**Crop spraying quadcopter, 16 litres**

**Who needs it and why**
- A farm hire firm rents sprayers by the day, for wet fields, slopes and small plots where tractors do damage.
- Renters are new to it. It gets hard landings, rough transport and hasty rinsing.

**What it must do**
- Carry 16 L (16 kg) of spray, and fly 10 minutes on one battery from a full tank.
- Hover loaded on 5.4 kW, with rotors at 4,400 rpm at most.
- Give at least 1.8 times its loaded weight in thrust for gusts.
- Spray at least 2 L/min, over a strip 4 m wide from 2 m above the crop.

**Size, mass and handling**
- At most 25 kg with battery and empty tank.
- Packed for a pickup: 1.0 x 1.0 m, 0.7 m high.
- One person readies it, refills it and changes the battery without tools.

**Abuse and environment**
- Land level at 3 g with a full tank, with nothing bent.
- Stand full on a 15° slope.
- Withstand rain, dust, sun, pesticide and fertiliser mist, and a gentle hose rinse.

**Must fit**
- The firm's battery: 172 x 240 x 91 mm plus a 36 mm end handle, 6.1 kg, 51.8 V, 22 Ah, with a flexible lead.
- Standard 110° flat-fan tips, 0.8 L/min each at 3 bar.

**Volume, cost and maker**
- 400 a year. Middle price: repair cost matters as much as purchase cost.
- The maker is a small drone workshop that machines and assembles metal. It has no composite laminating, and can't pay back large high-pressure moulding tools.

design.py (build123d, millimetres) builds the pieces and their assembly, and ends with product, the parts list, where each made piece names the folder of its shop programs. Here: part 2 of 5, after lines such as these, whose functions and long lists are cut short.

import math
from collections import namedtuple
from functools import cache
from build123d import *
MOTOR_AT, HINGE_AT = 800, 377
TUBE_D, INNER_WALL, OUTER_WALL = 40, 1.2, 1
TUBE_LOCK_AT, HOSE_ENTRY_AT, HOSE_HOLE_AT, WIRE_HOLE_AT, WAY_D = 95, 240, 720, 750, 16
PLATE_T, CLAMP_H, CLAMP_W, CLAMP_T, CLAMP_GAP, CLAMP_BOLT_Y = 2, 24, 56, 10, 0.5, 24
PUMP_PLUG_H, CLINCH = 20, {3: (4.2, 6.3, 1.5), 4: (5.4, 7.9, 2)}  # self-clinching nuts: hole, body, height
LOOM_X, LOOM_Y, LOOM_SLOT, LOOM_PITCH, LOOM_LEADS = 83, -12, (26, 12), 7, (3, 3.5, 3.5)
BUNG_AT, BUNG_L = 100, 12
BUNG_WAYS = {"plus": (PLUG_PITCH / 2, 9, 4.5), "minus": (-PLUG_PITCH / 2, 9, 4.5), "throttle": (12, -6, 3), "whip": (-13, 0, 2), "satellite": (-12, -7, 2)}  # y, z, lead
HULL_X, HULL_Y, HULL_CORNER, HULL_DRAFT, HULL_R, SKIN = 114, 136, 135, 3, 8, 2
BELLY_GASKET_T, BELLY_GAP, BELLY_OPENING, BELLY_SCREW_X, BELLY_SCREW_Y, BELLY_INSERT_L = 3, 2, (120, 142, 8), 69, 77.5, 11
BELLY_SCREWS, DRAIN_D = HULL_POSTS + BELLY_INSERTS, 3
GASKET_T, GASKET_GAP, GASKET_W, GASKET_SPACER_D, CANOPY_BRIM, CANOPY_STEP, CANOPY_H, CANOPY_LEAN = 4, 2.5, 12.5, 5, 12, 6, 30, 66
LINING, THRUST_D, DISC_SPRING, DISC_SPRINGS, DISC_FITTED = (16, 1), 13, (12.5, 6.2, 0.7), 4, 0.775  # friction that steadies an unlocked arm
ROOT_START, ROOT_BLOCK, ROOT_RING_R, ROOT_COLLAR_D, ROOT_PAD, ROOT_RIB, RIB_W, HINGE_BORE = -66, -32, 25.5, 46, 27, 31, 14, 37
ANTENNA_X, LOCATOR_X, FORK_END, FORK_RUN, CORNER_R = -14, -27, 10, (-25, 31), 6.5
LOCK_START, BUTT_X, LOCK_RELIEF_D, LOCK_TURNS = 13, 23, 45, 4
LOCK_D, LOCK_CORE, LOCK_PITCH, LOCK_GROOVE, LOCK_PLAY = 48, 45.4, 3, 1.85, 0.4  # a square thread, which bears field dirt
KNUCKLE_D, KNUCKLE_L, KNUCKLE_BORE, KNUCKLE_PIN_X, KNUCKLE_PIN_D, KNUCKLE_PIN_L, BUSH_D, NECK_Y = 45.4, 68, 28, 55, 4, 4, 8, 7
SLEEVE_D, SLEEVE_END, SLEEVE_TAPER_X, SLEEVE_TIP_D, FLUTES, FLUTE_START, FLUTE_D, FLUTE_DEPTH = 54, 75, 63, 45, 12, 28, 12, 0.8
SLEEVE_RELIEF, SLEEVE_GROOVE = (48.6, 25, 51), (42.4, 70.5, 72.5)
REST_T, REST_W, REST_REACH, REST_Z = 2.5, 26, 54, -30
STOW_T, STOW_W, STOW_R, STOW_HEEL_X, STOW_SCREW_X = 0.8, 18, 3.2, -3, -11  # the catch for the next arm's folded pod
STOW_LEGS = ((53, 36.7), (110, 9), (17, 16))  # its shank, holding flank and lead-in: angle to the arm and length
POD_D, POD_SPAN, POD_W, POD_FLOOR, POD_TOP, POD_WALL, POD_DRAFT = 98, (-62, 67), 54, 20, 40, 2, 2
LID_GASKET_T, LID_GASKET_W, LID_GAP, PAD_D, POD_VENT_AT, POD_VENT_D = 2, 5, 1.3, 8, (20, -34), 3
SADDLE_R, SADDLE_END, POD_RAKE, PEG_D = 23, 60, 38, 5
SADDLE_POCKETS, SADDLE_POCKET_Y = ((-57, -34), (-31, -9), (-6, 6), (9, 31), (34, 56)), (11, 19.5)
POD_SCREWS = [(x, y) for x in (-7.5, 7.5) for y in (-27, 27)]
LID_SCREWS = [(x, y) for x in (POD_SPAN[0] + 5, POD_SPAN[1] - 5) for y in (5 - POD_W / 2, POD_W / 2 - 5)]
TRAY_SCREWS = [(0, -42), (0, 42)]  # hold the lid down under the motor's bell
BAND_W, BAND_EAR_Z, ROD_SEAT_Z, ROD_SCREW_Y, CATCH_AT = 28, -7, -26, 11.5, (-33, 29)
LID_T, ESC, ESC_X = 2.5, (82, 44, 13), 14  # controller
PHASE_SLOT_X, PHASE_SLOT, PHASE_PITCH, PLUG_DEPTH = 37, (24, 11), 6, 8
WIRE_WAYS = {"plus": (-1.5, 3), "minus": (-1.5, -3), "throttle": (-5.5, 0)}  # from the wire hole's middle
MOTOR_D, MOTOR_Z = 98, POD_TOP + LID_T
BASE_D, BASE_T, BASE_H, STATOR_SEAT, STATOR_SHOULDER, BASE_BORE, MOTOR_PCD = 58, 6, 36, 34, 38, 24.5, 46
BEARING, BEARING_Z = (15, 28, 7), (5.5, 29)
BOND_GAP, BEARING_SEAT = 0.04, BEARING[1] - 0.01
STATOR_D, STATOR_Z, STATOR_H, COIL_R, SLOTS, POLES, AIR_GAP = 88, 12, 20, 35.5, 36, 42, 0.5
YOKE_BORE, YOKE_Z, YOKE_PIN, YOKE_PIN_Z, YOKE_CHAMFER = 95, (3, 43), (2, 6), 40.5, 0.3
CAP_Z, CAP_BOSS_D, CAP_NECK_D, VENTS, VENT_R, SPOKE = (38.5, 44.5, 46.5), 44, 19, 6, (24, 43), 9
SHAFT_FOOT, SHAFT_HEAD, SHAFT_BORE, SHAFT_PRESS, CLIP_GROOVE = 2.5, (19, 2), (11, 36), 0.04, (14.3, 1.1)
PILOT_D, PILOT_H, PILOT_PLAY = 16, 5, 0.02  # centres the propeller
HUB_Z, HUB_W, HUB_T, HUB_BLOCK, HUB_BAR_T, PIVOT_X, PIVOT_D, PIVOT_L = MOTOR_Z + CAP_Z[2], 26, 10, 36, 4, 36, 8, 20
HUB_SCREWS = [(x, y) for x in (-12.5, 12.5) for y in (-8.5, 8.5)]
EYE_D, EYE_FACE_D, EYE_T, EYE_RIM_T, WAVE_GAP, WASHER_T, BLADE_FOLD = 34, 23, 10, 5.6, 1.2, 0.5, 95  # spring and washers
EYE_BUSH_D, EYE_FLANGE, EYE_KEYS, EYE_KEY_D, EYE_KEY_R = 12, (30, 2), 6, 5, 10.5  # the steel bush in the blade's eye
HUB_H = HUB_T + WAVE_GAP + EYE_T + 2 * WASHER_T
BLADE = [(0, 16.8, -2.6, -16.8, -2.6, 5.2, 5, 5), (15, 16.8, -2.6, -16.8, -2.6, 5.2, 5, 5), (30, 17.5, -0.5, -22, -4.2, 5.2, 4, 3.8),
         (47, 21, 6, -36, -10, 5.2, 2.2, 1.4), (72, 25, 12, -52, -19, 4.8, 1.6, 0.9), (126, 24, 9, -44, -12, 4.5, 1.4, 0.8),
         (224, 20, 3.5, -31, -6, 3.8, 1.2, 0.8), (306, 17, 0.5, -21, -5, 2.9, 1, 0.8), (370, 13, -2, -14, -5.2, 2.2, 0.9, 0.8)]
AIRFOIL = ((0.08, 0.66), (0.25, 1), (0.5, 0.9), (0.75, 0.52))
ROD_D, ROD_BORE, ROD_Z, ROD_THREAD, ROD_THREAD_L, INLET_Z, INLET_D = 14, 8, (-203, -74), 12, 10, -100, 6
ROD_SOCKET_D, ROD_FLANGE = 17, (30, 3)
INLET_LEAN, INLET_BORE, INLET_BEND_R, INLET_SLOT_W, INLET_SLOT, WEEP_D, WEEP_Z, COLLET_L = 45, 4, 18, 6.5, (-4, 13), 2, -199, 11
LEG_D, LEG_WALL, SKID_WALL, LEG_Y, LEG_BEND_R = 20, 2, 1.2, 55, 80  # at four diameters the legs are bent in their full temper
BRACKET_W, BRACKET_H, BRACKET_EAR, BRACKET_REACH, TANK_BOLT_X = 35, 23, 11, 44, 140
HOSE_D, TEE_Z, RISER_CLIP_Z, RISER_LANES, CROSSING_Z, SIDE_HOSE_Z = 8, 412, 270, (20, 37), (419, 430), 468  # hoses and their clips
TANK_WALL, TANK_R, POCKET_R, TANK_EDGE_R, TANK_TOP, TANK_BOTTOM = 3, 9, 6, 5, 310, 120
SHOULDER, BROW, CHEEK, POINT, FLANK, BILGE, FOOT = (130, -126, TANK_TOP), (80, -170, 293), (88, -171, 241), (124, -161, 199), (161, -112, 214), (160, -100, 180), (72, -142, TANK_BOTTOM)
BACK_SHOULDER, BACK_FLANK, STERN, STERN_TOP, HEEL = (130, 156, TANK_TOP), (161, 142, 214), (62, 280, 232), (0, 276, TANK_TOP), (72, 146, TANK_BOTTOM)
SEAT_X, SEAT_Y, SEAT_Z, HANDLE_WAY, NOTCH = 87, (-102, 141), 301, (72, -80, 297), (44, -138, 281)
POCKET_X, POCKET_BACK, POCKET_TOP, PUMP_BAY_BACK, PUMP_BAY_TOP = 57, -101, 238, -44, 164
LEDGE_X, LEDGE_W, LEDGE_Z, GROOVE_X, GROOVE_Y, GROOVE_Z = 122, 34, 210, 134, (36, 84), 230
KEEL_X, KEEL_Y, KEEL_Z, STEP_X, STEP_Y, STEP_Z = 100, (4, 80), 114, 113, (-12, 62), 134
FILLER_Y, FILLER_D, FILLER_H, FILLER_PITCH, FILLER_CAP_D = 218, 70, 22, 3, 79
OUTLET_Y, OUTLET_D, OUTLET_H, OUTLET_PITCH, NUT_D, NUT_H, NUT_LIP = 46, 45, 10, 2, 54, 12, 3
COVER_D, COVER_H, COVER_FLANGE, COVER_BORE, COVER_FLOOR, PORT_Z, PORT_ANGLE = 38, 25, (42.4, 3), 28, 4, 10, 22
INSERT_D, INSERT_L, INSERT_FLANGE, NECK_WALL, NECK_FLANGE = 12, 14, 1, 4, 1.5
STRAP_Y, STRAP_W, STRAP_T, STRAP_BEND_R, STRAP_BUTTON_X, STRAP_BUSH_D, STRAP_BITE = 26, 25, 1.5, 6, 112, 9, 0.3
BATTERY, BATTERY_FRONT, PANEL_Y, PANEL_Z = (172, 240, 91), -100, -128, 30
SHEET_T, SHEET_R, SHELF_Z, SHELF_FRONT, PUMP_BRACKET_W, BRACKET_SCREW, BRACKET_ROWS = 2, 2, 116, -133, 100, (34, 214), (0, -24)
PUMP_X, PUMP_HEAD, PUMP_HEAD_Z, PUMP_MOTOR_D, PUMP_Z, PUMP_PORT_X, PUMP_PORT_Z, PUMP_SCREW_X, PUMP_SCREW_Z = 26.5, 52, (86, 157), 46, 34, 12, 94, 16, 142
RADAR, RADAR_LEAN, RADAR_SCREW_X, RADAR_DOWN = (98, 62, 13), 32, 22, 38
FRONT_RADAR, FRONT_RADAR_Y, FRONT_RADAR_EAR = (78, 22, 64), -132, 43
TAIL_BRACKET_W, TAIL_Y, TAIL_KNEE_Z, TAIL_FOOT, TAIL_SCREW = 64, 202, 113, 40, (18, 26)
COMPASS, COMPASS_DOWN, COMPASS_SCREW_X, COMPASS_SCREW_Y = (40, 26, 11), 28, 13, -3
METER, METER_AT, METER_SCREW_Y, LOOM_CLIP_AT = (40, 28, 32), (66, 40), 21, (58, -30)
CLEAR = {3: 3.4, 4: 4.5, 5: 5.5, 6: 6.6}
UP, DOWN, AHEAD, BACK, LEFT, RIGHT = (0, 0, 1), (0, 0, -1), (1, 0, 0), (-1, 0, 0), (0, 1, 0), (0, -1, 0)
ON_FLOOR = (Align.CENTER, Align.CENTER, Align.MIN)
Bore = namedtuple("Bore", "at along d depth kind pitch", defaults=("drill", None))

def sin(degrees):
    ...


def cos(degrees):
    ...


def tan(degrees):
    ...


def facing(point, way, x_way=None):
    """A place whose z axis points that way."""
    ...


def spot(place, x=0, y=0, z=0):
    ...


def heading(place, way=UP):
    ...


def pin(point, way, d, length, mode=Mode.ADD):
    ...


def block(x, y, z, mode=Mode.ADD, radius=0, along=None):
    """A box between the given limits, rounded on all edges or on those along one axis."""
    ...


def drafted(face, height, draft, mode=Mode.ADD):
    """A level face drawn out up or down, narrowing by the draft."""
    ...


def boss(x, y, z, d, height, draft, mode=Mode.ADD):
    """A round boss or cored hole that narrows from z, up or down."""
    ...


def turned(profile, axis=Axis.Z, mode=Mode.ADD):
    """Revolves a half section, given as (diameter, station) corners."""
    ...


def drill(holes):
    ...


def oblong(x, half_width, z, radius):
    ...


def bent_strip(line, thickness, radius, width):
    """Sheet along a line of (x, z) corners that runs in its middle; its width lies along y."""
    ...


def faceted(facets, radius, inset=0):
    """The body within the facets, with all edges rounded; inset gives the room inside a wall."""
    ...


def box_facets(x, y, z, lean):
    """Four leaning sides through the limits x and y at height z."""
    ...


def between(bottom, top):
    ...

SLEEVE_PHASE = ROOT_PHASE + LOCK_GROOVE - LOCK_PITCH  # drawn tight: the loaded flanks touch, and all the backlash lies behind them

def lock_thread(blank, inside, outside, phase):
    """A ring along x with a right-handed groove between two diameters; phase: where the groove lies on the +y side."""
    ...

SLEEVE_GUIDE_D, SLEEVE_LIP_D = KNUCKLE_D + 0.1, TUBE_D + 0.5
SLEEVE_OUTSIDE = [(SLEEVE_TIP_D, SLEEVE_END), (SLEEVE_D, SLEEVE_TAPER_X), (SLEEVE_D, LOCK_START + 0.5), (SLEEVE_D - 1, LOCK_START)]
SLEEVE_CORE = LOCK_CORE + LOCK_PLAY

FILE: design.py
SLEEVE_CHAMFER = (SLEEVE_RELIEF[0] - SLEEVE_CORE) / 2  # both ends of the thread are chamfered past its root, so that it leaves no fin
SLEEVE_MOUTH = [(SLEEVE_RELIEF[0], LOCK_START), (SLEEVE_CORE, LOCK_START + SLEEVE_CHAMFER)]
SLEEVE_RUN_OUT = [(SLEEVE_CORE, SLEEVE_RELIEF[1] - SLEEVE_CHAMFER), SLEEVE_RELIEF[:2]]
SLEEVE_GUIDE = [(SLEEVE_GUIDE_D, SLEEVE_RELIEF[2]), (SLEEVE_GUIDE_D, KNUCKLE_L), (SLEEVE_LIP_D, KNUCKLE_L), (SLEEVE_LIP_D, SLEEVE_END)]
FLUTE_CIRCLE_R = SLEEVE_D / 2 + FLUTE_D / 2 - FLUTE_DEPTH


def make_lock_sleeve():
    """A union nut: it screws onto the root, and its lip draws the knuckle against the root's butt face."""
    with BuildPart() as sleeve:
        add(lock_thread([(SLEEVE_D, SLEEVE_RELIEF[1]), *SLEEVE_OUTSIDE[2:], *SLEEVE_MOUTH, *SLEEVE_RUN_OUT], LOCK_CORE - 1, LOCK_D + LOCK_PLAY, SLEEVE_PHASE))
        turned([*SLEEVE_OUTSIDE[:2], (SLEEVE_D, SLEEVE_RELIEF[1]), *[(SLEEVE_RELIEF[0], x) for x in SLEEVE_RELIEF[1:]], *SLEEVE_GUIDE], Axis.X)
        pin((SLEEVE_GROOVE[1], 0, 0), AHEAD, SLEEVE_GROOVE[0], SLEEVE_GROOVE[2] - SLEEVE_GROOVE[1], Mode.SUBTRACT)
        with BuildSketch(Plane.YZ.offset(FLUTE_START)):
            with PolarLocations(FLUTE_CIRCLE_R, FLUTES):
                Circle(FLUTE_D / 2)
        extrude(amount=SLEEVE_END, mode=Mode.SUBTRACT)
    return sleeve.part


STOW_LINE = [(ROOT_BLOCK, STOW_T / 2), (STOW_HEEL_X, STOW_T / 2)]
for lean, leg in STOW_LEGS:
    STOW_LINE.append((STOW_LINE[-1][0] + leg * cos(lean), STOW_LINE[-1][1] + leg * sin(lean)))
STOW_HOLES = [Bore((x, 0, STOW_T), DOWN, CLEAR[4], STOW_T) for x in (LOCATOR_X, STOW_SCREW_X)]


def make_stow_catch():
    """A leaf spring on the hinge root's side pad, z = 0. The folded pod of the arm before it lifts the hook by 5 mm (570 MPa); it then
    snaps into the open end of the pod's socket and draws the arm against its stop. A hand's pull of about 30 N at the pod frees it."""
    with BuildPart() as catch:
        add(bent_strip(STOW_LINE, STOW_T, STOW_R, STOW_W))
        drill(STOW_HOLES)
    return catch.part


REST_X, REST_SIDE = ROOT_BLOCK + REST_W / 2, ROOT_RING_R + STOW_T
REST_LINE = [(-10, ROOT_PAD + REST_T / 2), (REST_SIDE + REST_T / 2, ROOT_PAD + REST_T / 2), (REST_SIDE + REST_T / 2, REST_Z), (REST_REACH, REST_Z)]
REST_HOLES = [Bore((0, ANTENNA_X - REST_X, ROOT_PAD + REST_T), DOWN, CLEAR[6], REST_T),
              *[Bore((REST_SIDE + REST_T, x - REST_X, 0), BACK, CLEAR[4], REST_T) for x in (LOCATOR_X, STOW_SCREW_X)]]


def make_antenna_bracket():
    """Ground plate under the satellite antenna, with a ledge beside the hinge."""
    with BuildPart() as bracket:
        add(bent_strip(REST_LINE, REST_T, REST_T, REST_W))
        drill(REST_HOLES)
    return bracket.part


# ---------------------------------------------------------------- pods, motors, propellers

WIRE_X, POD_RIM = WIRE_HOLE_AT - MOTOR_AT, POD_TOP - LID_GAP
POD_HOLES = [*[Bore((x, y, CLAMP_GAP), UP, 4, 11, "blind tap") for x, y in POD_SCREWS], *[Bore((x, y, POD_TOP), DOWN, 4, 9.5, "blind tap") for x, y in LID_SCREWS],
             *[Bore((x, y, POD_TOP), DOWN, CLEAR[4], POD_TOP - POD_FLOOR) for x, y in TRAY_SCREWS]]
RAKED_END = Plane((SADDLE_END, 0, CLAMP_GAP), z_dir=(cos(POD_RAKE), 0, -sin(POD_RAKE)))


def pod_tray(inset, floor, mode):
    boss(0, 0, POD_RIM, POD_D - 2 * inset, floor - POD_RIM, POD_DRAFT, mode)
    drafted(oblong((POD_SPAN[0] + inset, POD_SPAN[1] - inset), POD_W / 2 - inset, POD_RIM, 5 - inset), floor - POD_RIM, POD_DRAFT, mode)


def pod_body():
    """The pod's outside: a tray on a saddle, with bosses for the clamp and a catch for the blade holder."""
    with BuildPart(mode=Mode.PRIVATE) as body:
        pod_tray(0, POD_FLOOR, Mode.ADD)
        drafted(oblong((POD_SPAN[0] + 1, SADDLE_END + 1), SADDLE_R + 0.7, POD_FLOOR, 1.5), CLAMP_GAP - POD_FLOOR, POD_DRAFT)
        for x, y in POD_SCREWS[1::2]:
            drafted(oblong((x - 4.7, x + 4.7), y + 5, POD_FLOOR, 4.5), CLAMP_GAP - POD_FLOOR, POD_DRAFT)
        drafted(Pos(*CATCH_AT) * oblong((-2, 2), 4, POD_FLOOR, 1.5), -22, POD_DRAFT)
        pin((POD_SPAN[0] - 1, 0, 0), AHEAD, TUBE_D, 130, Mode.SUBTRACT)
        for span in SADDLE_POCKETS:
            for side in (-1, 1):
                pocket = oblong(span, (SADDLE_POCKET_Y[1] - SADDLE_POCKET_Y[0]) / 2, 4, 2)
                drafted(Pos(0, side * sum(SADDLE_POCKET_Y) / 2) * pocket, POD_FLOOR - 4, 3, Mode.SUBTRACT)
        boss(0, 0, TUBE_D / 2 + 0.5, PEG_D + 0.1, -3.5, 3)  # peg that locates the tube
    return body.part


def pod_room():
    """Its flat floor, left bare, takes the heat of the controller's whole base."""
    with BuildPart(mode=Mode.PRIVATE) as room:
        pod_tray(POD_WALL, POD_FLOOR + POD_WALL, Mode.ADD)
        for x, y in LID_SCREWS:
            corner = Pos(x + math.copysign(3, x), y + math.copysign(3, y))
            drafted(corner * oblong((-9.9, 9.9), 9.9, POD_FLOOR - 8, 6.9), POD_TOP - POD_FLOOR + 9, POD_DRAFT, Mode.SUBTRACT)
        for x, y in TRAY_SCREWS:
            drafted(Pos(x, y + math.copysign(4, y)) * oblong((-6.7, 6.7), 10.7, POD_FLOOR, 6.6), POD_TOP - POD_FLOOR + 1, POD_DRAFT, Mode.SUBTRACT)
        boss(WIRE_X, 0, POD_FLOOR + POD_WALL + 1, WAY_D + 0.6, -6, 3)
    return room.part


def pod_casting():
    """The lid bears on six pads, metal on metal; the rim and the land inside each pad lie lower, under the gasket."""
    with BuildPart() as casting:
        add(pod_body())
        add(pod_room(), mode=Mode.SUBTRACT)
        for x, y in LID_SCREWS + TRAY_SCREWS:
            boss(x, y, POD_RIM, PAD_D, LID_GAP, 5)
        boss(*POD_VENT_AT, POD_FLOOR + POD_WALL, POD_VENT_D + 0.4, -POD_WALL, 6, Mode.SUBTRACT)
        for hole in POD_HOLES:
            d, depth, draft = (4, hole.depth, 1.5) if hole.kind == "drill" else (3.2, 13, 2)
            boss(*hole.at, d, depth * hole.along[2], draft, Mode.SUBTRACT)
    return casting.part


def make_motor_pod():
    with BuildPart() as pod:
        add(pod_casting())
        drill(POD_HOLES)
    return pod.part


MOTOR_SCREWS = [(MOTOR_PCD / 2 * cos(a), MOTOR_PCD / 2 * sin(a)) for a in range(45, 360, 90)]


def lid_outline(inset=0):
    with BuildSketch(mode=Mode.PRIVATE) as outline:
        Circle(POD_D / 2 - inset)
        add(oblong((POD_SPAN[0] + inset, POD_SPAN[1] - inset), POD_W / 2 - inset, 0, max(5 - inset, 0)))
    return outline.sketch.face()


def round_the_pads(inset):
    """The lid's outline, drawn in round each pad."""
    reach, out = PAD_D / 2 + inset, PAD_D
    with BuildSketch(mode=Mode.PRIVATE) as outline:
        add(lid_outline(inset))
        with Locations(*[(x + math.copysign(out, x), y + math.copysign(out, y)) for x, y in LID_SCREWS]):
            RectangleRounded(2 * (reach + out), 2 * (reach + out), reach, mode=Mode.SUBTRACT)
        with Locations(*[(x, y + math.copysign(out, y)) for x, y in TRAY_SCREWS]):
            SlotCenterToCenter(2 * out, 2 * reach, rotation=90, mode=Mode.SUBTRACT)
    return outline.sketch.face()


def make_lid_gasket():
    """One closed band, which passes inside all six screws. The pads leave it squeezed by a third."""
    with BuildPart() as gasket:
        with BuildSketch():
            add(round_the_pads(0))
            add(round_the_pads(LID_GASKET_W), mode=Mode.SUBTRACT)
        extrude(amount=LID_GASKET_T)
    return gasket.part


def make_pod_lid():
    with BuildPart() as lid:
        with BuildSketch():
            add(lid_outline())
            with Locations(*LID_SCREWS, *MOTOR_SCREWS):
                Circle(CLEAR[4] / 2, mode=Mode.SUBTRACT)
            with Locations(*TRAY_SCREWS):
                Circle(CLINCH[4][0] / 2, mode=Mode.SUBTRACT)
            with Locations((PHASE_SLOT_X, 0)):
                SlotOverall(*PHASE_SLOT, rotation=90, mode=Mode.SUBTRACT)
        extrude(amount=LID_T)
    return lid.part


POD_CLAMP_HOLES = [*[Bore((x, y, BAND_EAR_Z), UP, CLEAR[4], -BAND_EAR_Z) for x, y in POD_SCREWS],
                   *[Bore((0, y, ROD_SEAT_Z), UP, 3, 11, "tap") for y in (-ROD_SCREW_Y, ROD_SCREW_Y)]]


def pod_clamp_casting():
    """The lower half of the socket, with a band for its four screws and two bosses and a cross of ribs for the drop rod."""
    with BuildPart() as clamp:
        pin((POD_SPAN[0], 0, 0), AHEAD, 2 * SADDLE_R, 130)
        split(bisect_by=RAKED_END, keep=Keep.BOTTOM)
        split(bisect_by=Plane((POD_SPAN[0] + 1.5, 0, 0), z_dir=(-cos(POD_DRAFT), 0, -sin(POD_DRAFT))), keep=Keep.BOTTOM)
        turned([(0, -BAND_W / 2), (2 * SADDLE_R - 1, -BAND_W / 2), (2 * SADDLE_R + 2, 1 - BAND_W / 2), (2 * SADDLE_R + 2, BAND_W / 2 - 1), (2 * SADDLE_R - 1, BAND_W / 2), (0, BAND_W / 2)], Axis.X)
        split(bisect_by=Plane.XY.offset(-CLAMP_GAP), keep=Keep.BOTTOM)
        drafted(oblong((1.5 - BAND_W / 2, BAND_W / 2 - 1.5), POD_SCREWS[1][1] + 5, -CLAMP_GAP, 4.5), BAND_EAR_Z + CLAMP_GAP, POD_DRAFT)
        for y in (-ROD_SCREW_Y, ROD_SCREW_Y):
            boss(0, y, -16, 7.6, ROD_SEAT_Z + 16, POD_DRAFT)
        for half_x, half_y in ((1.5, ROD_SCREW_Y - 2), (BAND_W / 2 - 1.5, 1.6)):
            drafted(oblong((-half_x, half_x), half_y, -20, 0.5), ROD_SEAT_Z + 20, POD_DRAFT)
        pin((POD_SPAN[0] - 1, 0, 0), AHEAD, TUBE_D, 135, Mode.SUBTRACT)
        for x, y in POD_SCREWS:
            boss(x, y, BAND_EAR_Z, 4, -BAND_EAR_Z, 3, Mode.SUBTRACT)
    return clamp.part


def make_pod_clamp():
    with BuildPart() as clamp:
        add(pod_clamp_casting())
        drill(POD_CLAMP_HOLES)
    return clamp.part


BASE_OUTSIDE = [(STATOR_SEAT - 1, BASE_H), (STATOR_SEAT, BASE_H - 0.5), (STATOR_SEAT, STATOR_Z), (STATOR_SHOULDER, STATOR_Z), (STATOR_SHOULDER, BASE_T), (BASE_D, BASE_T), (BASE_D, 0)]
BASE_UPPER_SEAT = [(BEARING_SEAT + 0.8, BASE_H), (BEARING_SEAT, BASE_H - 0.4), (BEARING_SEAT, BEARING_Z[1]), (BASE_BORE, BEARING_Z[1])]
BASE_LOWER_SEAT = [(BEARING_SEAT + 0.8, 0), (BEARING_SEAT, 0.4), (BEARING_SEAT, BEARING_Z[0] + BEARING[2]), (BASE_BORE, BEARING_Z[0] + BEARING[2])]
BASE_HOLES = [Bore((x, y, 0), UP, 4, BASE_T, "tap") for x, y in MOTOR_SCREWS]


def make_motor_base():
    with BuildPart() as base:
        turned(BASE_OUTSIDE + BASE_LOWER_SEAT + BASE_UPPER_SEAT[::-1])
        drill(BASE_HOLES)
    return base.part


YOKE_OUTSIDE, YOKE_INSIDE = ([(end_d, YOKE_Z[1]), (d, YOKE_Z[1] - YOKE_CHAMFER), (d, YOKE_Z[0] + YOKE_CHAMFER), (end_d, YOKE_Z[0])]
                             for d, end_d in ((MOTOR_D, MOTOR_D - 2 * YOKE_CHAMFER), (YOKE_BORE, YOKE_BORE + 2 * YOKE_CHAMFER)))
YOKE_PINS = [facing((MOTOR_D / 2 * cos(a), MOTOR_D / 2 * sin(a), YOKE_PIN_Z), (cos(a), sin(a), 0)) for a in (30, 150, 270)]
YOKE_PIN_HOLES = [Bore(place.position, -heading(place), YOKE_PIN[0], YOKE_PIN[1] + 1) for place in YOKE_PINS]


def make_rotor_yoke():
    """All four edges are broken: the outer ones for the hand, the inner ones to lead in the cap and the magnets."""
    with BuildPart() as yoke:
        turned(YOKE_OUTSIDE[::-1] + YOKE_INSIDE)
        drill(YOKE_PIN_HOLES)
    return yoke.part


CAP_SPIGOT_D = YOKE_BORE - BOND_GAP
CAP_UNDERSIDE = [(CAP_NECK_D, BASE_H), (CAP_NECK_D, CAP_Z[0]), (CAP_SPIGOT_D - 0.8, CAP_Z[0]), (CAP_SPIGOT_D, CAP_Z[0] + 0.4), (CAP_SPIGOT_D, YOKE_Z[1]), (MOTOR_D, YOKE_Z[1])]
CAP_TOPSIDE = [(CAP_BOSS_D, CAP_Z[2]), (CAP_BOSS_D, CAP_Z[1]), (MOTOR_D - 2, CAP_Z[1]), (MOTOR_D, CAP_Z[1] - 1)]
SHAFT_NECK = CAP_Z[2] - SHAFT_HEAD[1] - 0.2
CAP_RECESS = [(SHAFT_HEAD[0] + 1, CAP_Z[2]), (SHAFT_HEAD[0] + 1, SHAFT_NECK), (BEARING[0] + 1.2, SHAFT_NECK), (BEARING[0], SHAFT_NECK - 0.6)]
CAP_HOLES = [Bore((x, y, CAP_Z[2]), DOWN, 4, CAP_Z[2] - CAP_Z[0], "tap") for x, y in HUB_SCREWS]


def cap_vents():
    with BuildSketch(mode=Mode.PRIVATE) as vents:
        Circle(VENT_R[1])
        Circle(VENT_R[0], mode=Mode.SUBTRACT)
        with PolarLocations(0, VENTS // 2, angular_range=180):
            Rectangle(MOTOR_D, SPOKE, mode=Mode.SUBTRACT)
        fillet(vents.vertices(), 4.5)
    return vents.sketch


def make_rotor_cap():
    with BuildPart() as cap:
        turned([(BEARING[0], BASE_H), *CAP_UNDERSIDE, *CAP_TOPSIDE[::-1], *CAP_RECESS])
        extrude(cap_vents(), CAP_Z[2], dir=UP, mode=Mode.SUBTRACT)
        drill(CAP_HOLES + YOKE_PIN_HOLES)
    return cap.part


CLIP_Z = BEARING_Z[0] - CLIP_GROOVE[1]


def shaft_profile(stock=0):
    """stock: left on the diameter for grinding."""
    d = BEARING[0] + stock
    return [(d - 1, SHAFT_FOOT), (d, SHAFT_FOOT + 0.5), (d, BASE_H), (d + SHAFT_PRESS, BASE_H + 1), (d + SHAFT_PRESS, SHAFT_NECK - 0.4), (d + 0.8, SHAFT_NECK),
            (SHAFT_HEAD[0], SHAFT_NECK), (SHAFT_HEAD[0], SHAFT_NECK + SHAFT_HEAD[1])]


def pilot_profile(stock=0):
    """From the top down to the head."""
    d, top = PILOT_D - PILOT_PLAY + stock, CAP_Z[2] + PILOT_H
    return [(d - 1.6, top), (d, top - 0.8), (d, SHAFT_NECK + SHAFT_HEAD[1])]


def make_motor_shaft():
    with BuildPart() as shaft:
        turned([(0, SHAFT_FOOT), *shaft_profile(), *pilot_profile()[::-1], (0, CAP_Z[2] + PILOT_H)])
        turned([(CLIP_GROOVE[0], CLIP_Z), (20, CLIP_Z), (20, BEARING_Z[0]), (CLIP_GROOVE[0], BEARING_Z[0])], mode=Mode.SUBTRACT)
        turned([(0, 0), (SHAFT_BORE[0], 0), (SHAFT_BORE[0], SHAFT_BORE[1] - SHAFT_BORE[0] / 2 * tan(20)), (0, SHAFT_BORE[1])], mode=Mode.SUBTRACT)
    return shaft.part


PIVOT_SEAT, PIVOT_SEAT_Z, PIVOT_POSITION = PIVOT_D + 0.05, HUB_H + HUB_BAR_T - PIVOT_L, 0.05
HUB_SCREW_HOLES = [Bore((x, y, HUB_H), DOWN, CLEAR[4], HUB_H) for x, y in HUB_SCREWS]
HUB_CENTRE_HOLE = Bore((0, 0, HUB_H), DOWN, PILOT_D, HUB_H, "ream")
PIVOT_TAPS = [Bore((x, 0, HUB_T), DOWN, 6, HUB_T, "tap") for x in (-PIVOT_X, PIVOT_X)]


def hub_outline():
    with BuildSketch(mode=Mode.PRIVATE) as outline:
        SlotCenterToCenter(2 * PIVOT_X, HUB_W)
    return outline.sketch.face()


def make_hub_base():
    with BuildPart() as hub:
        extrude(hub_outline(), HUB_T)
        Box(HUB_BLOCK, HUB_W, HUB_H, align=ON_FLOOR)
        drill([*HUB_SCREW_HOLES, HUB_CENTRE_HOLE, *PIVOT_TAPS])
        for hole in PIVOT_TAPS:
            pin(hole.at, DOWN, PIVOT_SEAT, HUB_T - PIVOT_SEAT_Z, Mode.SUBTRACT)
    return hub.part


HUB_BAR_HOLES = [*[Bore((x, 0, HUB_BAR_T), DOWN, PIVOT_D, HUB_BAR_T, "ream") for x in (-PIVOT_X, PIVOT_X)],
                 *[Bore((x, y, HUB_BAR_T), DOWN, CLEAR[4], HUB_BAR_T) for x, y in HUB_SCREWS]]


def make_hub_bar():
    with BuildPart() as bar:
        with BuildSketch():
            add(hub_outline())
            Circle(6, mode=Mode.SUBTRACT)
        extrude(amount=HUB_BAR_T)
        drill(HUB_BAR_HOLES)
    return bar.part


def blade_spans():
    """Four rows for each span of the blade's table, on curves that join smoothly and never overshoot it."""
    rates = [[(v - u) / (b[0] - a[0]) for u, v in zip(a, b)] for a, b in zip(BLADE, BLADE[1:])]
    slopes = [rates[0], *([2 * p * q / (p + q) if p * q > 0 else 0 for p, q in zip(a, b)] for a, b in zip(rates, rates[1:])), rates[-1]]
    for k in range(len(BLADE) - 1):
        h = BLADE[k + 1][0] - BLADE[k][0]
        yield [[(1 + 2 * t) * (1 - t) ** 2 * a + t * (1 - t) ** 2 * h * p + t * t * (3 - 2 * t) * b + t * t * (t - 1) * h * q
                for a, b, p, q in zip(BLADE[k], BLADE[k + 1], slopes[k], slopes[k + 1])] for t in (0, 1 / 3, 2 / 3, 1)]


def blade_section(row, hand):
    """A flat-bottomed airfoil with blunt, drafted edges."""
    x, lead_y, lead_z, trail_y, trail_z, thickness, lead_h, trail_h = row
    lead, trail = Vector(x, hand * lead_y, lead_z), Vector(x, hand * trail_y, trail_z)
    lead_top, trail_top = lead + Vector(0, -hand * tan(2), 1) * lead_h, trail + Vector(0, hand * tan(2), 1) * trail_h
    back = [lead_top + (trail_top - lead_top) * along + Vector(0, 0, rise * (thickness - 0.75 * lead_h - 0.25 * trail_h)) for along, rise in AIRFOIL]
    curve = Edge.make_spline([lead_top, *back, trail_top], parameters=[0, 0.16, 0.34, 0.56, 0.78, 1])
    return Wire([Edge.make_line(lead, lead_top), curve, Edge.make_line(trail_top, trail), Edge.make_line(trail, lead)])


EYE_BORE = PIVOT_D + 0.1
BUSH_HALF = [(EYE_BUSH_D, EYE_T / 2), (EYE_BUSH_D, EYE_FLANGE[1] / 2), (EYE_FLANGE[0], EYE_FLANGE[1] / 2)]
EYE_KEY_HOLES = [Bore((EYE_KEY_R * cos(a), EYE_KEY_R * sin(a), EYE_FLANGE[1] / 2), DOWN, EYE_KEY_D, EYE_FLANGE[1]) for a in range(180 // EYE_KEYS, 360, 360 // EYE_KEYS)]


def make_blade_bush():
    """Takes the pivot's load, and hands it to the blade round its flange and through the flange's holes."""
    with BuildPart() as bush:
        turned([(EYE_BORE, EYE_T / 2), *BUSH_HALF, *[(d, -z) for d, z in BUSH_HALF[::-1]], (EYE_BORE, -EYE_T / 2)])
        drill(EYE_KEY_HOLES)
    return bush.part


@cache
def blade(hand):
    """hand 1 turns anticlockwise, seen from above. The root is solid, moulded round its bush, and bears twice the pull at full speed.
    Blades are paired by their moment."""
    with BuildPart() as part:
        for rows in blade_spans():
            add(Solid.make_loft([blade_section(row, hand) for row in rows]))
        turned([(0, -EYE_T / 2), (EYE_FACE_D, -EYE_T / 2), (EYE_D, -EYE_RIM_T / 2), (EYE_D - 0.12, EYE_RIM_T / 2), (EYE_FACE_D, EYE_T / 2), (0, EYE_T / 2)])
        pin((0, 0, -EYE_T), UP, EYE_BUSH_D, 2 * EYE_T, Mode.SUBTRACT)
        add(make_blade_bush(), mode=Mode.SUBTRACT)
    return part.part


def make_blade_ccw():
    return blade(1)


def make_blade_cw():
    return blade(-1)


# ---------------------------------------------------------------- drop rods

ROD_SOCKET_OUTSIDE = [(ROD_SOCKET_D - 1, ROD_Z[1]), (ROD_SOCKET_D, ROD_Z[1] + 0.5), (ROD_SOCKET_D, ROD_SEAT_Z - ROD_FLANGE[1]), (ROD_FLANGE[0], ROD_SEAT_Z - ROD_FLANGE[1]), (ROD_FLANGE[0], ROD_SEAT_Z)]
ROD_SOCKET_THREAD = Bore((0, 0, ROD_Z[1]), UP, ROD_THREAD, ROD_THREAD_L + 3, "blind tap", 1)
ROD_SOCKET_HOLES = [Bore((0, y, ROD_SEAT_Z), DOWN, CLEAR[3], ROD_FLANGE[1]) for y in (-ROD_SCREW_Y, ROD_SCREW_Y)]


def make_rod_socket():
    with BuildPart() as socket:
        turned([(0, ROD_Z[1]), *ROD_SOCKET_OUTSIDE, (0, ROD_SEAT_Z)])
        drill([ROD_SOCKET_THREAD, *ROD_SOCKET_HOLES])
    return socket.part


INLET_PLACE = facing((0, 0, INLET_Z), (-sin(INLET_LEAN), 0, cos(INLET_LEAN)))
SLOT_SEAT, SLOT_DEPTH = Plane((-ROD_D / 2, 0, INLET_Z + sum(INLET_SLOT) / 2), x_dir=UP, z_dir=BACK), 5.5
ROD_WEEP = Bore((-ROD_D / 2, 0, WEEP_Z), AHEAD, WEEP_D, (ROD_D - ROD_BORE) / 2 + 0.5)
ROD_RELIEF = (ROD_THREAD - 1.4, 2)


def rod_end(shoulder, way):
    """A threaded end with its relief, from the tip to the shoulder."""
    tip, relief = shoulder + way * ROD_THREAD_L, shoulder + way * ROD_RELIEF[1]
    return [(ROD_THREAD - 1.4, tip), (ROD_THREAD, tip - way * 0.7), (ROD_THREAD, relief), (ROD_RELIEF[0], relief), (ROD_RELIEF[0], shoulder), (ROD_D, shoulder)]


def rod_slot():
    with BuildSketch(mode=Mode.PRIVATE) as slot:
        SlotOverall(INLET_SLOT[1] - INLET_SLOT[0], INLET_SLOT_W)
    return slot.sketch.face()


def make_drop_rod():
    """It only sheathes the inlet hose, which comes in by the slot, and holds no pressure; rain drains by the weep hole."""
    with BuildPart() as rod:
        turned([(ROD_BORE, ROD_Z[0] - ROD_THREAD_L), *rod_end(ROD_Z[0], -1), *rod_end(ROD_Z[1], 1)[::-1], (ROD_BORE, ROD_Z[1] + ROD_THREAD_L)])
        extrude(SLOT_SEAT * rod_slot(), SLOT_DEPTH, dir=AHEAD, mode=Mode.SUBTRACT)
        drill([ROD_WEEP])
    return rod.part


# ---------------------------------------------------------------- tank and what it carries

def tank_facets():
    """Three corners give a facet and its mirror image; two give one that runs across the tank or along it."""
    across = [(SHOULDER, BROW), (BROW, CHEEK), (CHEEK, FOOT), (STERN_TOP, STERN), (STERN, HEEL)]
    along = [(SHOULDER, FLANK), (FLANK, BILGE), (BILGE, FOOT)]
    corners = [(SHOULDER, FLANK, POINT), (BROW, CHEEK, POINT), (POINT, FLANK, FOOT), (BACK_SHOULDER, BACK_FLANK, STERN), (BACK_FLANK, STERN, HEEL)]
    corners += [(a, b, (a[0], a[1] + 1, a[2])) for a, b in along]
    corners += [[(-x, y, z) for x, y, z in three] for three in corners] + [(a, b, (a[0] + 1, a[1], a[2])) for a, b in across]
    facets = between(TANK_BOTTOM, TANK_TOP)
    for three in corners:
        a, b, c = map(Vector, three)
        normal = (b - a).cross(c - a)
        facets.append(Plane(a, z_dir=normal * normal.dot(a - Vector(0, 0, FLANK[2]))))
    return facets


def tank_pockets(inset=0):
    """Recesses in the tank, and those that lie within them; each opens up (1) or down (-1)."""
    def recess(x, y, z, opens):
        facets = box_facets(x, y, z, -1.5 * opens) + between(*sorted((z, z + opens * 200)))
        return faceted(facets, POCKET_R, -inset)

    def both_sides(span):
        return span, (-span[1], -span[0])

    seat = recess((-SEAT_X, SEAT_X), SEAT_Y, SEAT_Z, 1)  # the battery drops in behind its front corners
    handle_way, notch = (recess((-x, x), (-220, y), z, 1) for x, y, z in (HANDLE_WAY, NOTCH))
    front, bay = recess((-POCKET_X, POCKET_X), (-220, POCKET_BACK), POCKET_TOP, -1), recess((-POCKET_X, POCKET_X), (-120, PUMP_BAY_BACK), PUMP_BAY_TOP, -1)
    grooves = [recess(x, y, GROOVE_Z, 1) for x in both_sides((GROOVE_X, 200)) for y in both_sides(GROOVE_Y)]
    ledges = [recess(x, y, LEDGE_Z, -1) for x in both_sides((LEDGE_X, 200)) for y in both_sides((LEG_Y - LEDGE_W / 2, LEG_Y + LEDGE_W / 2))]
    return [seat, front, *grooves, *ledges], [handle_way, bay], [notch]

@cache
def tank_body(inset=0):
    """The tank's outside as it leaves the mould, or the room inside its wall."""
    with BuildPart(mode=Mode.PRIVATE) as body:
        add(faceted(tank_facets(), TANK_R, inset))
        for x, y, z in ((STEP_X, STEP_Y, STEP_Z), (KEEL_X, KEEL_Y, KEEL_Z)):
            add(faceted(box_facets((-x, x), y, z, -3) + between(z, 180), POCKET_R, inset))
            fillet(body.edges(Select.NEW), 2 + inset)
        for pockets in tank_pockets(inset):
            add(pockets, mode=Mode.SUBTRACT)
            fillet(body.edges(Select.NEW), TANK_EDGE_R - inset)
    return body.part


POCKET_WALL = facing((0, POCKET_BACK - (POCKET_TOP - BRACKET_SCREW[1]) * tan(-1.5), BRACKET_SCREW[1]), (0, -cos(1.5), -sin(1.5)), AHEAD)
STERN_LEAN = math.degrees(math.atan2(STERN[2] - HEEL[2], STERN[1] - HEEL[1]))
STERN_FACE = facing((0, TAIL_Y, HEEL[2] + (TAIL_Y - HEEL[1]) * tan(STERN_LEAN)), (0, sin(STERN_LEAN), -cos(STERN_LEAN)), BACK)
TANK_BOLT_SEATS = [facing((x, y, LEDGE_Z), DOWN) for x in (TANK_BOLT_X, -TANK_BOLT_X) for y in (-LEG_Y, LEG_Y)]
STRAP_SEATS = [Pos(x, STRAP_Y, TANK_TOP) for x in (-STRAP_BUTTON_X, STRAP_BUTTON_X)]
PUMP_BRACKET_SEATS = [POCKET_WALL * Pos(x, z) for z in BRACKET_ROWS for x in (-BRACKET_SCREW[0], BRACKET_SCREW[0])]
TAIL_SEATS = [STERN_FACE * Pos(x, TAIL_SCREW[1]) for x in (-TAIL_SCREW[0], TAIL_SCREW[0])]
METER_SEATS = [facing((x, METER_AT[1] + y, KEEL_Z), DOWN) for x in (METER_AT[0], -METER_AT[0]) for y in (-METER_SCREW_Y, METER_SCREW_Y)]
LOOM_CLIP_SEAT = facing((*LOOM_CLIP_AT, TANK_BOTTOM), DOWN, LEFT)
INSERT_SEATS = TANK_BOLT_SEATS + STRAP_SEATS + PUMP_BRACKET_SEATS + TAIL_SEATS + METER_SEATS + [LOOM_CLIP_SEAT]
TANK_HOLES = [Bore(seat.position, -heading(seat), INSERT_D, TANK_WALL + 1) for seat in INSERT_SEATS]
FILLER_SEAT, OUTLET_SEAT = Pos(0, FILLER_Y, TANK_TOP), facing((0, OUTLET_Y, KEEL_Z), DOWN)
TANK_MOUTHS = [Bore(seat.position, -heading(seat), d - 4, TANK_WALL + 0.5) for seat, d in ((FILLER_SEAT, FILLER_D), (OUTLET_SEAT, OUTLET_D))]


def make_tank():
    with BuildPart() as tank:
        add(tank_body())
        add(tank_body(TANK_WALL), mode=Mode.SUBTRACT)
        drill(TANK_HOLES + TANK_MOUTHS)
    return tank.part


FILLER_CAP_H, FILLER_CAP_CROWN, FILLER_GRIP, SEAL_T, SEAL_GAP = 20, 3, 13, 1.5, 1.2
FILLER_VENT = Bore((0, 0, FILLER_CAP_CROWN), DOWN, 6, FILLER_CAP_CROWN)
RELIEF_HOLES = [Bore((6 * cos(a), 6 * sin(a), FILLER_CAP_CROWN), DOWN, 2, FILLER_CAP_CROWN) for a in range(0, 360, 120)]
FILLER_CAP_OUTSIDE = [(FILLER_CAP_D - 3, FILLER_CAP_CROWN), (FILLER_CAP_D, FILLER_CAP_CROWN - 1.5), (FILLER_CAP_D, -FILLER_CAP_H)]
FILLER_RELIEF, GRIP_CIRCLE_R = (FILLER_D + 0.4, -5, 0), (FILLER_CAP_D + FLUTE_D) / 2 - 1.5


def make_filler_cap():
    """Its crown's inside is at z = 0; the hole in the middle takes the vent valve, whose umbrella covers the others."""
    with BuildPart() as cap:
        turned([(0, 0), (0, FILLER_CAP_CROWN), *FILLER_CAP_OUTSIDE, (FILLER_D, -FILLER_CAP_H), (FILLER_D, 0)])
        pin((0, 0, 0), DOWN, FILLER_RELIEF[0], -FILLER_RELIEF[1], Mode.SUBTRACT)
        with BuildSketch():
            with PolarLocations(GRIP_CIRCLE_R, FLUTES):
                Circle(FLUTE_D / 2)
        extrude(amount=FILLER_GRIP, both=True, mode=Mode.SUBTRACT)
        drill([FILLER_VENT, *RELIEF_HOLES])
    return cap.part


SWITCH_THREAD, SWITCH_STEM, WASHER_GAP = 8, 10, 1
COVER_PLACE = Pos(0, OUTLET_Y, KEEL_Z - OUTLET_H - SEAL_GAP - COVER_H)
COVER_NECK_Z = COVER_H - COVER_FLANGE[1]
COVER_OUTSIDE = [(COVER_D - 2, 0), (COVER_D, 1), (COVER_D, COVER_NECK_Z), (COVER_FLANGE[0], COVER_NECK_Z), (COVER_FLANGE[0], COVER_H)]
COVER_INSIDE = [(COVER_BORE + 1, COVER_H), (COVER_BORE, COVER_H - 0.5), (COVER_BORE, COVER_FLOOR), (SWITCH_THREAD, COVER_FLOOR)]
PORT_PLACES = [Rot(0, 0, s * PORT_ANGLE) * facing((0, -COVER_D / 2, PORT_Z), RIGHT) for s in (1, -1)]
COVER_PORTS = [Bore(place.position, -heading(place), 10, (COVER_D - COVER_BORE) / 2 + 1.5, "tap", 1) for place in PORT_PLACES]


def make_outlet_cover():
    """Stands still, with its ports toward the pumps, while the nut presses its flange on the seal."""
    with BuildPart() as cover:
        turned([(SWITCH_THREAD, 0), *COVER_OUTSIDE, *COVER_INSIDE])
        drill(COVER_PORTS)
    return cover.part


NUT_BORE, NUT_RELIEF, NUT_GRIP_R = COVER_D + 0.4, (OUTLET_D + 0.4, 0, 3.15), (NUT_D + FLUTE_D) / 2 - 1.2


def make_outlet_nut():
    """A union nut for the fingers; its lip's inside is at z = 0."""
    with BuildPart() as nut:
        turned([(NUT_BORE, 0), (NUT_BORE, -NUT_LIP), (NUT_D, -NUT_LIP), (NUT_D, NUT_H), (OUTLET_D, NUT_H), (OUTLET_D, 0)])
        pin((0, 0, 0), UP, NUT_RELIEF[0], NUT_RELIEF[2], Mode.SUBTRACT)
        with BuildSketch():
            with PolarLocations(NUT_GRIP_R, FLUTES):
                Circle(FLUTE_D / 2)
        extrude(amount=NUT_H, both=True, mode=Mode.SUBTRACT)
    return nut.part


# The strap is screwed down on the left, and drawn tight through a cam buckle on the right. The buckle's sizes count from its screw
BUCKLE_BACK, BUCKLE_H, BUCKLE_T, BUCKLE_PIVOT, BUCKLE_OPEN = -19, 46, 2, (-11, 0, 33), 20
STRAP_RISE = SEAT_Z + BATTERY[2] - TANK_TOP - INSERT_FLANGE + STRAP_T / 2 - STRAP_BITE
STRAP_SIDE, STRAP_DROP = BATTERY[0] / 2 + STRAP_T / 2, STRAP_BUTTON_X + BUCKLE_BACK + STRAP_T / 2
STRAP_LINE = [(-STRAP_BUTTON_X - 14, STRAP_T / 2), (-STRAP_DROP, STRAP_T / 2), (-STRAP_SIDE, STRAP_RISE), (STRAP_SIDE, STRAP_RISE),
              (STRAP_DROP, BUCKLE_H + 4), (STRAP_DROP, 16), (STRAP_BUTTON_X + 16, 8)]
STRAP_HOLES = [Bore((-STRAP_BUTTON_X, 0, STRAP_T), DOWN, STRAP_BUSH_D, STRAP_T)]


def make_battery_strap():
    """Polyester webbing, cut and pierced hot."""
    with BuildPart() as strap:
        add(bent_strip(STRAP_LINE, STRAP_T, STRAP_BEND_R, STRAP_W))
        drill(STRAP_HOLES)
    return strap.part


# The brackets' x runs toward the nose and the tail; the pump bracket leans with the wall that it is screwed to
PUMP_BRACKET_PLACE = POCKET_WALL * facing((0, 0, INSERT_FLANGE), LEFT, UP)
SHELF_DOWN, SHELF_L, RADAR_SEAT_L, LEAD_HOLE_X, LEAD_HOLE_D = BRACKET_SCREW[1] - SHELF_Z, POCKET_BACK - SHELF_FRONT + 8, 54, 9, 6
PUMP_BRACKET_LINE = [(SHEET_T / 2, 12), (SHEET_T / 2, -SHELF_DOWN), (SHELF_L, -SHELF_DOWN), (SHELF_L - RADAR_SEAT_L * sin(RADAR_LEAN), -SHELF_DOWN - RADAR_SEAT_L * cos(RADAR_LEAN))]
FRONT_RADAR_SEAT = facing((SHELF_L, 0, -SHELF_DOWN), (cos(RADAR_LEAN), 0, -sin(RADAR_LEAN)), LEFT) * Pos(0, -RADAR_DOWN, SHEET_T / 2)
OBSTACLE_RADAR_SEAT = Pos(POCKET_BACK - FRONT_RADAR_Y - 2, 0, SHEET_T / 2 - SHELF_DOWN)
PUMP_SEATS = [facing((0, y, PUMP_SCREW_Z - BRACKET_SCREW[1]), UP, BACK) for y in (PUMP_X, -PUMP_X)]
PUMP_BRACKET_HOLES = [*[Bore((SHEET_T, y, z), BACK, CLEAR[6], SHEET_T) for z in BRACKET_ROWS for y in (-BRACKET_SCREW[0], BRACKET_SCREW[0])],
                      *[Bore(spot(seat, -SHEET_T, y), BACK, CLEAR[4], SHEET_T) for seat in PUMP_SEATS for y in (-PUMP_SCREW_X, PUMP_SCREW_X)],
                      *[Bore(spot(OBSTACLE_RADAR_SEAT, 0, y), DOWN, CLINCH[4][0], SHEET_T) for y in (-FRONT_RADAR_EAR, FRONT_RADAR_EAR)],
                      *[Bore(spot(FRONT_RADAR_SEAT, x), -heading(FRONT_RADAR_SEAT), CLEAR[4], SHEET_T) for x in (-RADAR_SCREW_X, RADAR_SCREW_X)],
                      Bore((LEAD_HOLE_X, 0, SHEET_T / 2 - SHELF_DOWN), DOWN, LEAD_HOLE_D, SHEET_T)]


def make_pump_bracket():
    with BuildPart() as bracket:
        add(bent_strip(PUMP_BRACKET_LINE, SHEET_T, SHEET_R, PUMP_BRACKET_W))
        drill(PUMP_BRACKET_HOLES)
    return bracket.part


TAIL_PLACE = facing(spot(STERN_FACE, z=INSERT_FLANGE + SHEET_T / 2), UP, LEFT)
TAIL_DROP = TAIL_PLACE.position.Z - TAIL_KNEE_Z
TAIL_LINE = [(TAIL_FOOT * cos(STERN_LEAN), TAIL_FOOT * sin(STERN_LEAN)), (0, 0), (0, -TAIL_DROP), (-RADAR_SEAT_L * sin(RADAR_LEAN), -TAIL_DROP - RADAR_SEAT_L * cos(RADAR_LEAN))]
TAIL_RADAR_SEAT = facing((0, 0, -TAIL_DROP), (cos(RADAR_LEAN), 0, -sin(RADAR_LEAN)), LEFT) * Pos(0, 4 - RADAR_DOWN, SHEET_T / 2)
COMPASS_SEAT = facing((SHEET_T / 2, 0, -COMPASS_DOWN), AHEAD, LEFT)
COMPASS_SCREWS = [(x, COMPASS_SCREW_Y) for x in (-COMPASS_SCREW_X, COMPASS_SCREW_X)]
TAIL_HOLES = [*[Bore(spot(COMPASS_SEAT, x, y), BACK, CLEAR[4], SHEET_T) for x, y in COMPASS_SCREWS],
              *[Bore(spot(TAIL_PLACE.inverse() * seat, z=INSERT_FLANGE), heading(TAIL_PLACE.inverse() * seat), CLEAR[6], SHEET_T) for seat in TAIL_SEATS],
              *[Bore(spot(TAIL_RADAR_SEAT, x), -heading(TAIL_RADAR_SEAT), CLEAR[4], SHEET_T) for x in (-RADAR_SCREW_X, RADAR_SCREW_X)]]


def make_radar_bracket():
    with BuildPart() as bracket:
        add(bent_strip(TAIL_LINE, SHEET_T, SHEET_R, TAIL_BRACKET_W))
        drill(TAIL_HOLES)
    return bracket.part


# ---------------------------------------------------------------- bought parts

FASTENERS = {
    "Root bolt, thread lock": ("ISO4762", 4, 55), "Tube lock screw, thread lock": ("ISO7380", 4, 10), "Canopy screw": ("ISO7380", 3, 10), "Belly screw": ("ISO7380", 3, 10),
    "Board screw": ("ISO7380", 3, 8), "Carrier screw, thread lock": ("ISO7380", 3, 8), "Grille screw": ("ISO7380", 3, 10), "Collar bolt": ("ISO4762", 4, 25),
    "Rail screw, thread lock": ("ISO7380", 5, 12), "Socket screw, thread lock": ("ISO4762", 4, 12), "Leg bolt": ("ISO4762", 4, 35), "Brace bolt, thread lock": ("ISO7380", 4, 8),
    "Tank bolt": ("ISO4762", 6, 35), "Bracket screw": ("ISO7380", 6, 12), "Strap button": ("ISO7380", 6, 12), "Unit screw": ("ISO7380", 4, 8),
    "Pinch screw, thread lock": ("ISO4762", 4, 14), "Locating screw, thread lock": ("ISO7380", 4, 10), "Blanking screw, thread lock": ("ISO7380", 6, 8),
    "Rear locating screw, thread lock": ("ISO7380", 4, 8), "Rod screw, thread lock": ("ISO7380", 3, 10), "Saddle screw, thread lock": ("ISO4762", 4, 16),
    "Pod screw, thread lock": ("ISO4762", 4, 16), "Lid screw, thread lock": ("ISO7380", 4, 10), "Tray screw, thread lock": ("ISO7380", 4, 25),
    "Motor screw, thread lock": ("ISO7380", 4, 8), "Hub screw, thread lock": ("ISO4762", 4, 35), "Catch screw, thread lock": ("ISO7380", 4, 10)}
CAP_HEAD, BUTTON_HEAD, KEY = {4: 7, 6: 10}, {3: 5.7, 4: 7.6, 5: 9.5, 6: 10.5}, {3: 2, 4: 2.5, 5: 3, 6: 4}
NUTS = {3: (5.5, 4), 4: (7, 5), 5: (8, 6.2)}


def hexagon(across, z, height, mode=Mode.ADD):
    corners = [(across / 2 / cos(30) * cos(a), across / 2 / cos(30) * sin(a), z) for a in range(0, 360, 60)]
    add(Solid.extrude(Face(Wire.make_polygon(corners)), (0, 0, height)), mode=mode)


def ring(outside, inside, height, z=0):
    with BuildPart(mode=Mode.PRIVATE) as part:
        turned([(inside, z), (outside, z), (outside, z + height), (inside, z + height)])
    return part.part


@cache
def screw(standard, d, length):
    height = d if standard == "ISO4762" else 0.55 * d
    head = [(CAP_HEAD[d], 0), (CAP_HEAD[d], 0.9 * d), (0.9 * CAP_HEAD[d], d)] if standard == "ISO4762" else [(BUTTON_HEAD[d], 0), (BUTTON_HEAD[d], 0.15 * height), (0.85 * BUTTON_HEAD[d], 0.55 * height), (0.8 * d, height)]
    with BuildPart() as part:
        turned([(0, -length), (d, -length), (d, 0), *head, (0, height)])
        hexagon(KEY[d] + (standard == "ISO4762") * d / 7, height, -0.55 * height, Mode.SUBTRACT)
    return part.part


def tapping_screw():
    with BuildPart() as part:
        turned([(0, -9.5), (0.6, -9.5), (2.9, -7.2), (2.9, 0), (5.5, 0), (5.5, 1.4), (3.6, 2.4), (0, 2.4)])
    return part.part


def shoulder_screw(d, length, thread, thread_length, head):
    with BuildPart() as part:
        turned([(0, -length - thread_length), (thread, -length - thread_length), (thread, -length), (d, -length), (d, 0), (head[0], 0), (head[0], head[1]), (0, head[1])])
        hexagon(d / 2, head[1], -0.6 * head[1], Mode.SUBTRACT)
    return part.part


def lock_nut(d):
    across, height = NUTS[d]
    with BuildPart() as part:
        hexagon(across, 0, 0.65 * height)
        pin((0, 0, 0), UP, 0.92 * across, height)
        pin((0, 0, 0), UP, d, height, Mode.SUBTRACT)
    return part.part


def clinch_nut(d):
    shank, body, height = CLINCH[d]
    with BuildPart() as part:
        turned([(d, -0.9), (shank, -0.9), (shank, 0), (body, 0), (body, height), (d, height)])
    return part.part


def spacer(length):
    """Hexagon spacer: its stud points up from z = 0."""
    with BuildPart() as part:
        hexagon(5.5, 0, -length)
        pin((0, 0, 0), UP, 3, 5)
        pin((0, 0, -length), UP, 3, 8, Mode.SUBTRACT)
    return part.part


def tank_insert():
    with BuildPart() as part:
        turned([(0, -INSERT_L), (INSERT_D, -INSERT_L), (INSERT_D, 0), (18, 0), (18, INSERT_FLANGE), (6, INSERT_FLANGE), (6, 1.2 - INSERT_L), (0, 1.2 - INSERT_L)])
    return part.part


def belly_insert():
    """Its flange is bonded inside the hull's floor, z = 0; its barrel stands out below as the cover's stop."""
    foot, barrel = -SKIN - BELLY_GAP, GASKET_SPACER_D - 0.05
    with BuildPart() as part:
        turned([(3, foot), (barrel, foot), (barrel, 0), (10, 0), (10, 1), (barrel, 1), (barrel, foot + BELLY_INSERT_L), (0, foot + BELLY_INSERT_L),
                (0, foot + BELLY_INSERT_L - 1), (3, foot + BELLY_INSERT_L - 1)])
    return part.part


def drain_valve():
    """A duckbill: it lets water out and none in. Its flange lies on z = 0."""
    with BuildPart() as part:
        turned([(1.6, 0.6), (7, 0.6), (7, 0), (DRAIN_D + 0.3, 0), (DRAIN_D + 0.3, -SKIN - 0.4), (1.2, -SKIN - 2), (0, -SKIN - 2), (0, -SKIN - 1.6), (1.6, -SKIN)])
    return part.part


def tank_neck(d, height):
    with BuildPart() as part:
        bore = d - 2 * NECK_WALL
        turned([(bore, -TANK_WALL), (d - 4, -TANK_WALL), (d - 4, 0), (d + 7, 0), (d + 7, NECK_FLANGE), (d, NECK_FLANGE), (d, height), (bore, height)])
    return part.part


def disc_spring():
    """Drawn a little higher than it sits; its inner edge lies on z = 0."""
    outside, inside, thickness = DISC_SPRING
    low, high = -0.02, DISC_FITTED + 0.02
    with BuildPart() as part:
        turned([(inside, low), (outside, high - thickness), (outside, high), (inside, low + thickness)])
    return part.part


def grommet(length, width, depth, lip):
    """Lines a hole or a slot along y; its lip lies on z = 0."""
    with BuildPart() as part:
        for grow, z, height, mode in ((0.15, -depth, depth, Mode.ADD), (lip, 0, 1, Mode.ADD), (-1.2, -depth, depth + 1, Mode.SUBTRACT)):
            with BuildSketch(Plane.XY.offset(z)):
                if length > width:
                    SlotOverall(length + 2 * grow, width + 2 * grow, rotation=90)
                else:
                    Circle(width / 2 + grow)
            extrude(amount=height, mode=mode)
    return part.part


def loom_grommet():
    """Split, and closed round its three leads."""
    with BuildPart() as part:
        add(grommet(*LOOM_SLOT, 4, 1))
        with BuildSketch():
            SlotOverall(*LOOM_SLOT, rotation=90)
            for k, d in enumerate(LOOM_LEADS):
                with Locations((0, (1 - k) * LOOM_PITCH)):
                    Circle(d / 2, mode=Mode.SUBTRACT)
        extrude(amount=-2)
    return part.part


def wire_grommet():
    """Split, and closed round its three leads: it shuts the pod off from the arm's tube."""
    d, depth = WAY_D + 0.4, 5
    with BuildPart() as part:
        add(grommet(d, d, depth, 0.8))
        with BuildSketch(Plane.XY.offset(-depth)):
            Circle(d / 2)
            for name, (x, y) in WIRE_WAYS.items():
                with Locations((x + 0.6 * (name != "throttle"), y)):  # the power leads already bend toward their plugs
                    Circle(BUNG_WAYS[name][2] / 2, mode=Mode.SUBTRACT)
        extrude(amount=1.5)
    return part.part


def arm_grommet(wall, bore=0, way=LEFT):
    """Lies round the tube, which runs along x, and lines a hole on its +y side; what passes it runs that way."""
    tube_bore = TUBE_D - 2 * wall
    with BuildPart() as part:
        for d, outside, inside in ((WAY_D + 0.3, TUBE_D + 2, tube_bore), (WAY_D + 4, TUBE_D + 2, TUBE_D), (WAY_D + 2, tube_bore, tube_bore - 1.6)):
            add(ALONG * ring(outside, inside, 30, -15) & Solid.make_cylinder(d / 2, TUBE_D, Plane((0, 0, 0), z_dir=LEFT)))
        if bore:
            pin(Vector(0, TUBE_D / 2) - Vector(way) * TUBE_D / 2, way, bore, TUBE_D, Mode.SUBTRACT)
    return part.part


def cable_bung(*unused):
    """Slit to take its leads, with no way to spare; it shuts the arm off from the electronics."""
    with BuildPart() as part:
        pin((0, 0, 0), AHEAD, TUBE_D - 2 * INNER_WALL + 0.6, BUNG_L)
        for y, z, d in [way for name, way in BUNG_WAYS.items() if name not in unused]:
            pin((0, y, z), AHEAD, d, BUNG_L, Mode.SUBTRACT)
    return part.part


CLIP_WALL, CLIP_WAY, TEE_BODY = 1.5, 5.7, (14, 22)


def jaws(x, d, way):
    """A sprung jaw round a tube that runs along z; its mouth looks that way."""
    pin((x, 0, -5), UP, d + 2 * CLIP_WALL, 10)
    pin((x, 0, -5), UP, d - 0.1, 10, Mode.SUBTRACT)
    with Locations(facing((x, 0, 0), way, UP)):
        Box(10, 0.85 * d, d / 2 + CLIP_WALL, align=ON_FLOOR, mode=Mode.SUBTRACT)


def leg_clip(d):
    """Snaps on a leg, and takes two hoses or tees of that diameter beside it."""
    with BuildPart() as part:
        block((LEG_D / 2, RISER_LANES[1]), (-d / 2 - CLIP_WALL, -d / 2), (-5, 5))
        block((LEG_D / 2 - 3, LEG_D / 2 + CLIP_WALL), (-d / 2 - CLIP_WALL, 0), (-5, 5))
        jaws(0, LEG_D, BACK)
        for x in RISER_LANES:
            jaws(x, d, LEFT)
    return part.part


def hose_clip():
    """Stuck on at x = 0; the hose passes along z."""
    with BuildPart() as part:
        block((0, CLIP_WALL), (-5, 5), (-8, 8))
        jaws(CLIP_WAY, HOSE_D, AHEAD)
    return part.part


LOOM_CLIP_WAY = (16, 0, 7)


def loom_clip():
    """A P-clip, screwed on at z = 0; the leads pass along y."""
    with BuildPart() as part:
        block((-7, LOOM_CLIP_WAY[0]), (-6, 6), (0, CLIP_WALL))
        add(facing(LOOM_CLIP_WAY, LEFT) * ring(2 * LOOM_CLIP_WAY[2] - 0.2, 2 * (LOOM_CLIP_WAY[2] - CLIP_WALL) + 0.2, 12, -6))
        pin((0, 0, 0), UP, CLEAR[6], CLIP_WALL, Mode.SUBTRACT)
    return part.part


def push_in_port(mouth, way, length):
    """A collet for the hose, with its release ring; way points out of the mouth."""
    pin(Vector(mouth) - Vector(way) * 2, -Vector(way), TEE_BODY[0], length - 2)
    pin(mouth, -Vector(way), TEE_BODY[0] - 2.5, 2)


def push_in_bore(mouth, way, length):
    pin(mouth, -Vector(way), HOSE_D + 0.1, 14, Mode.SUBTRACT)
    pin(mouth, -Vector(way), 6, length, Mode.SUBTRACT)
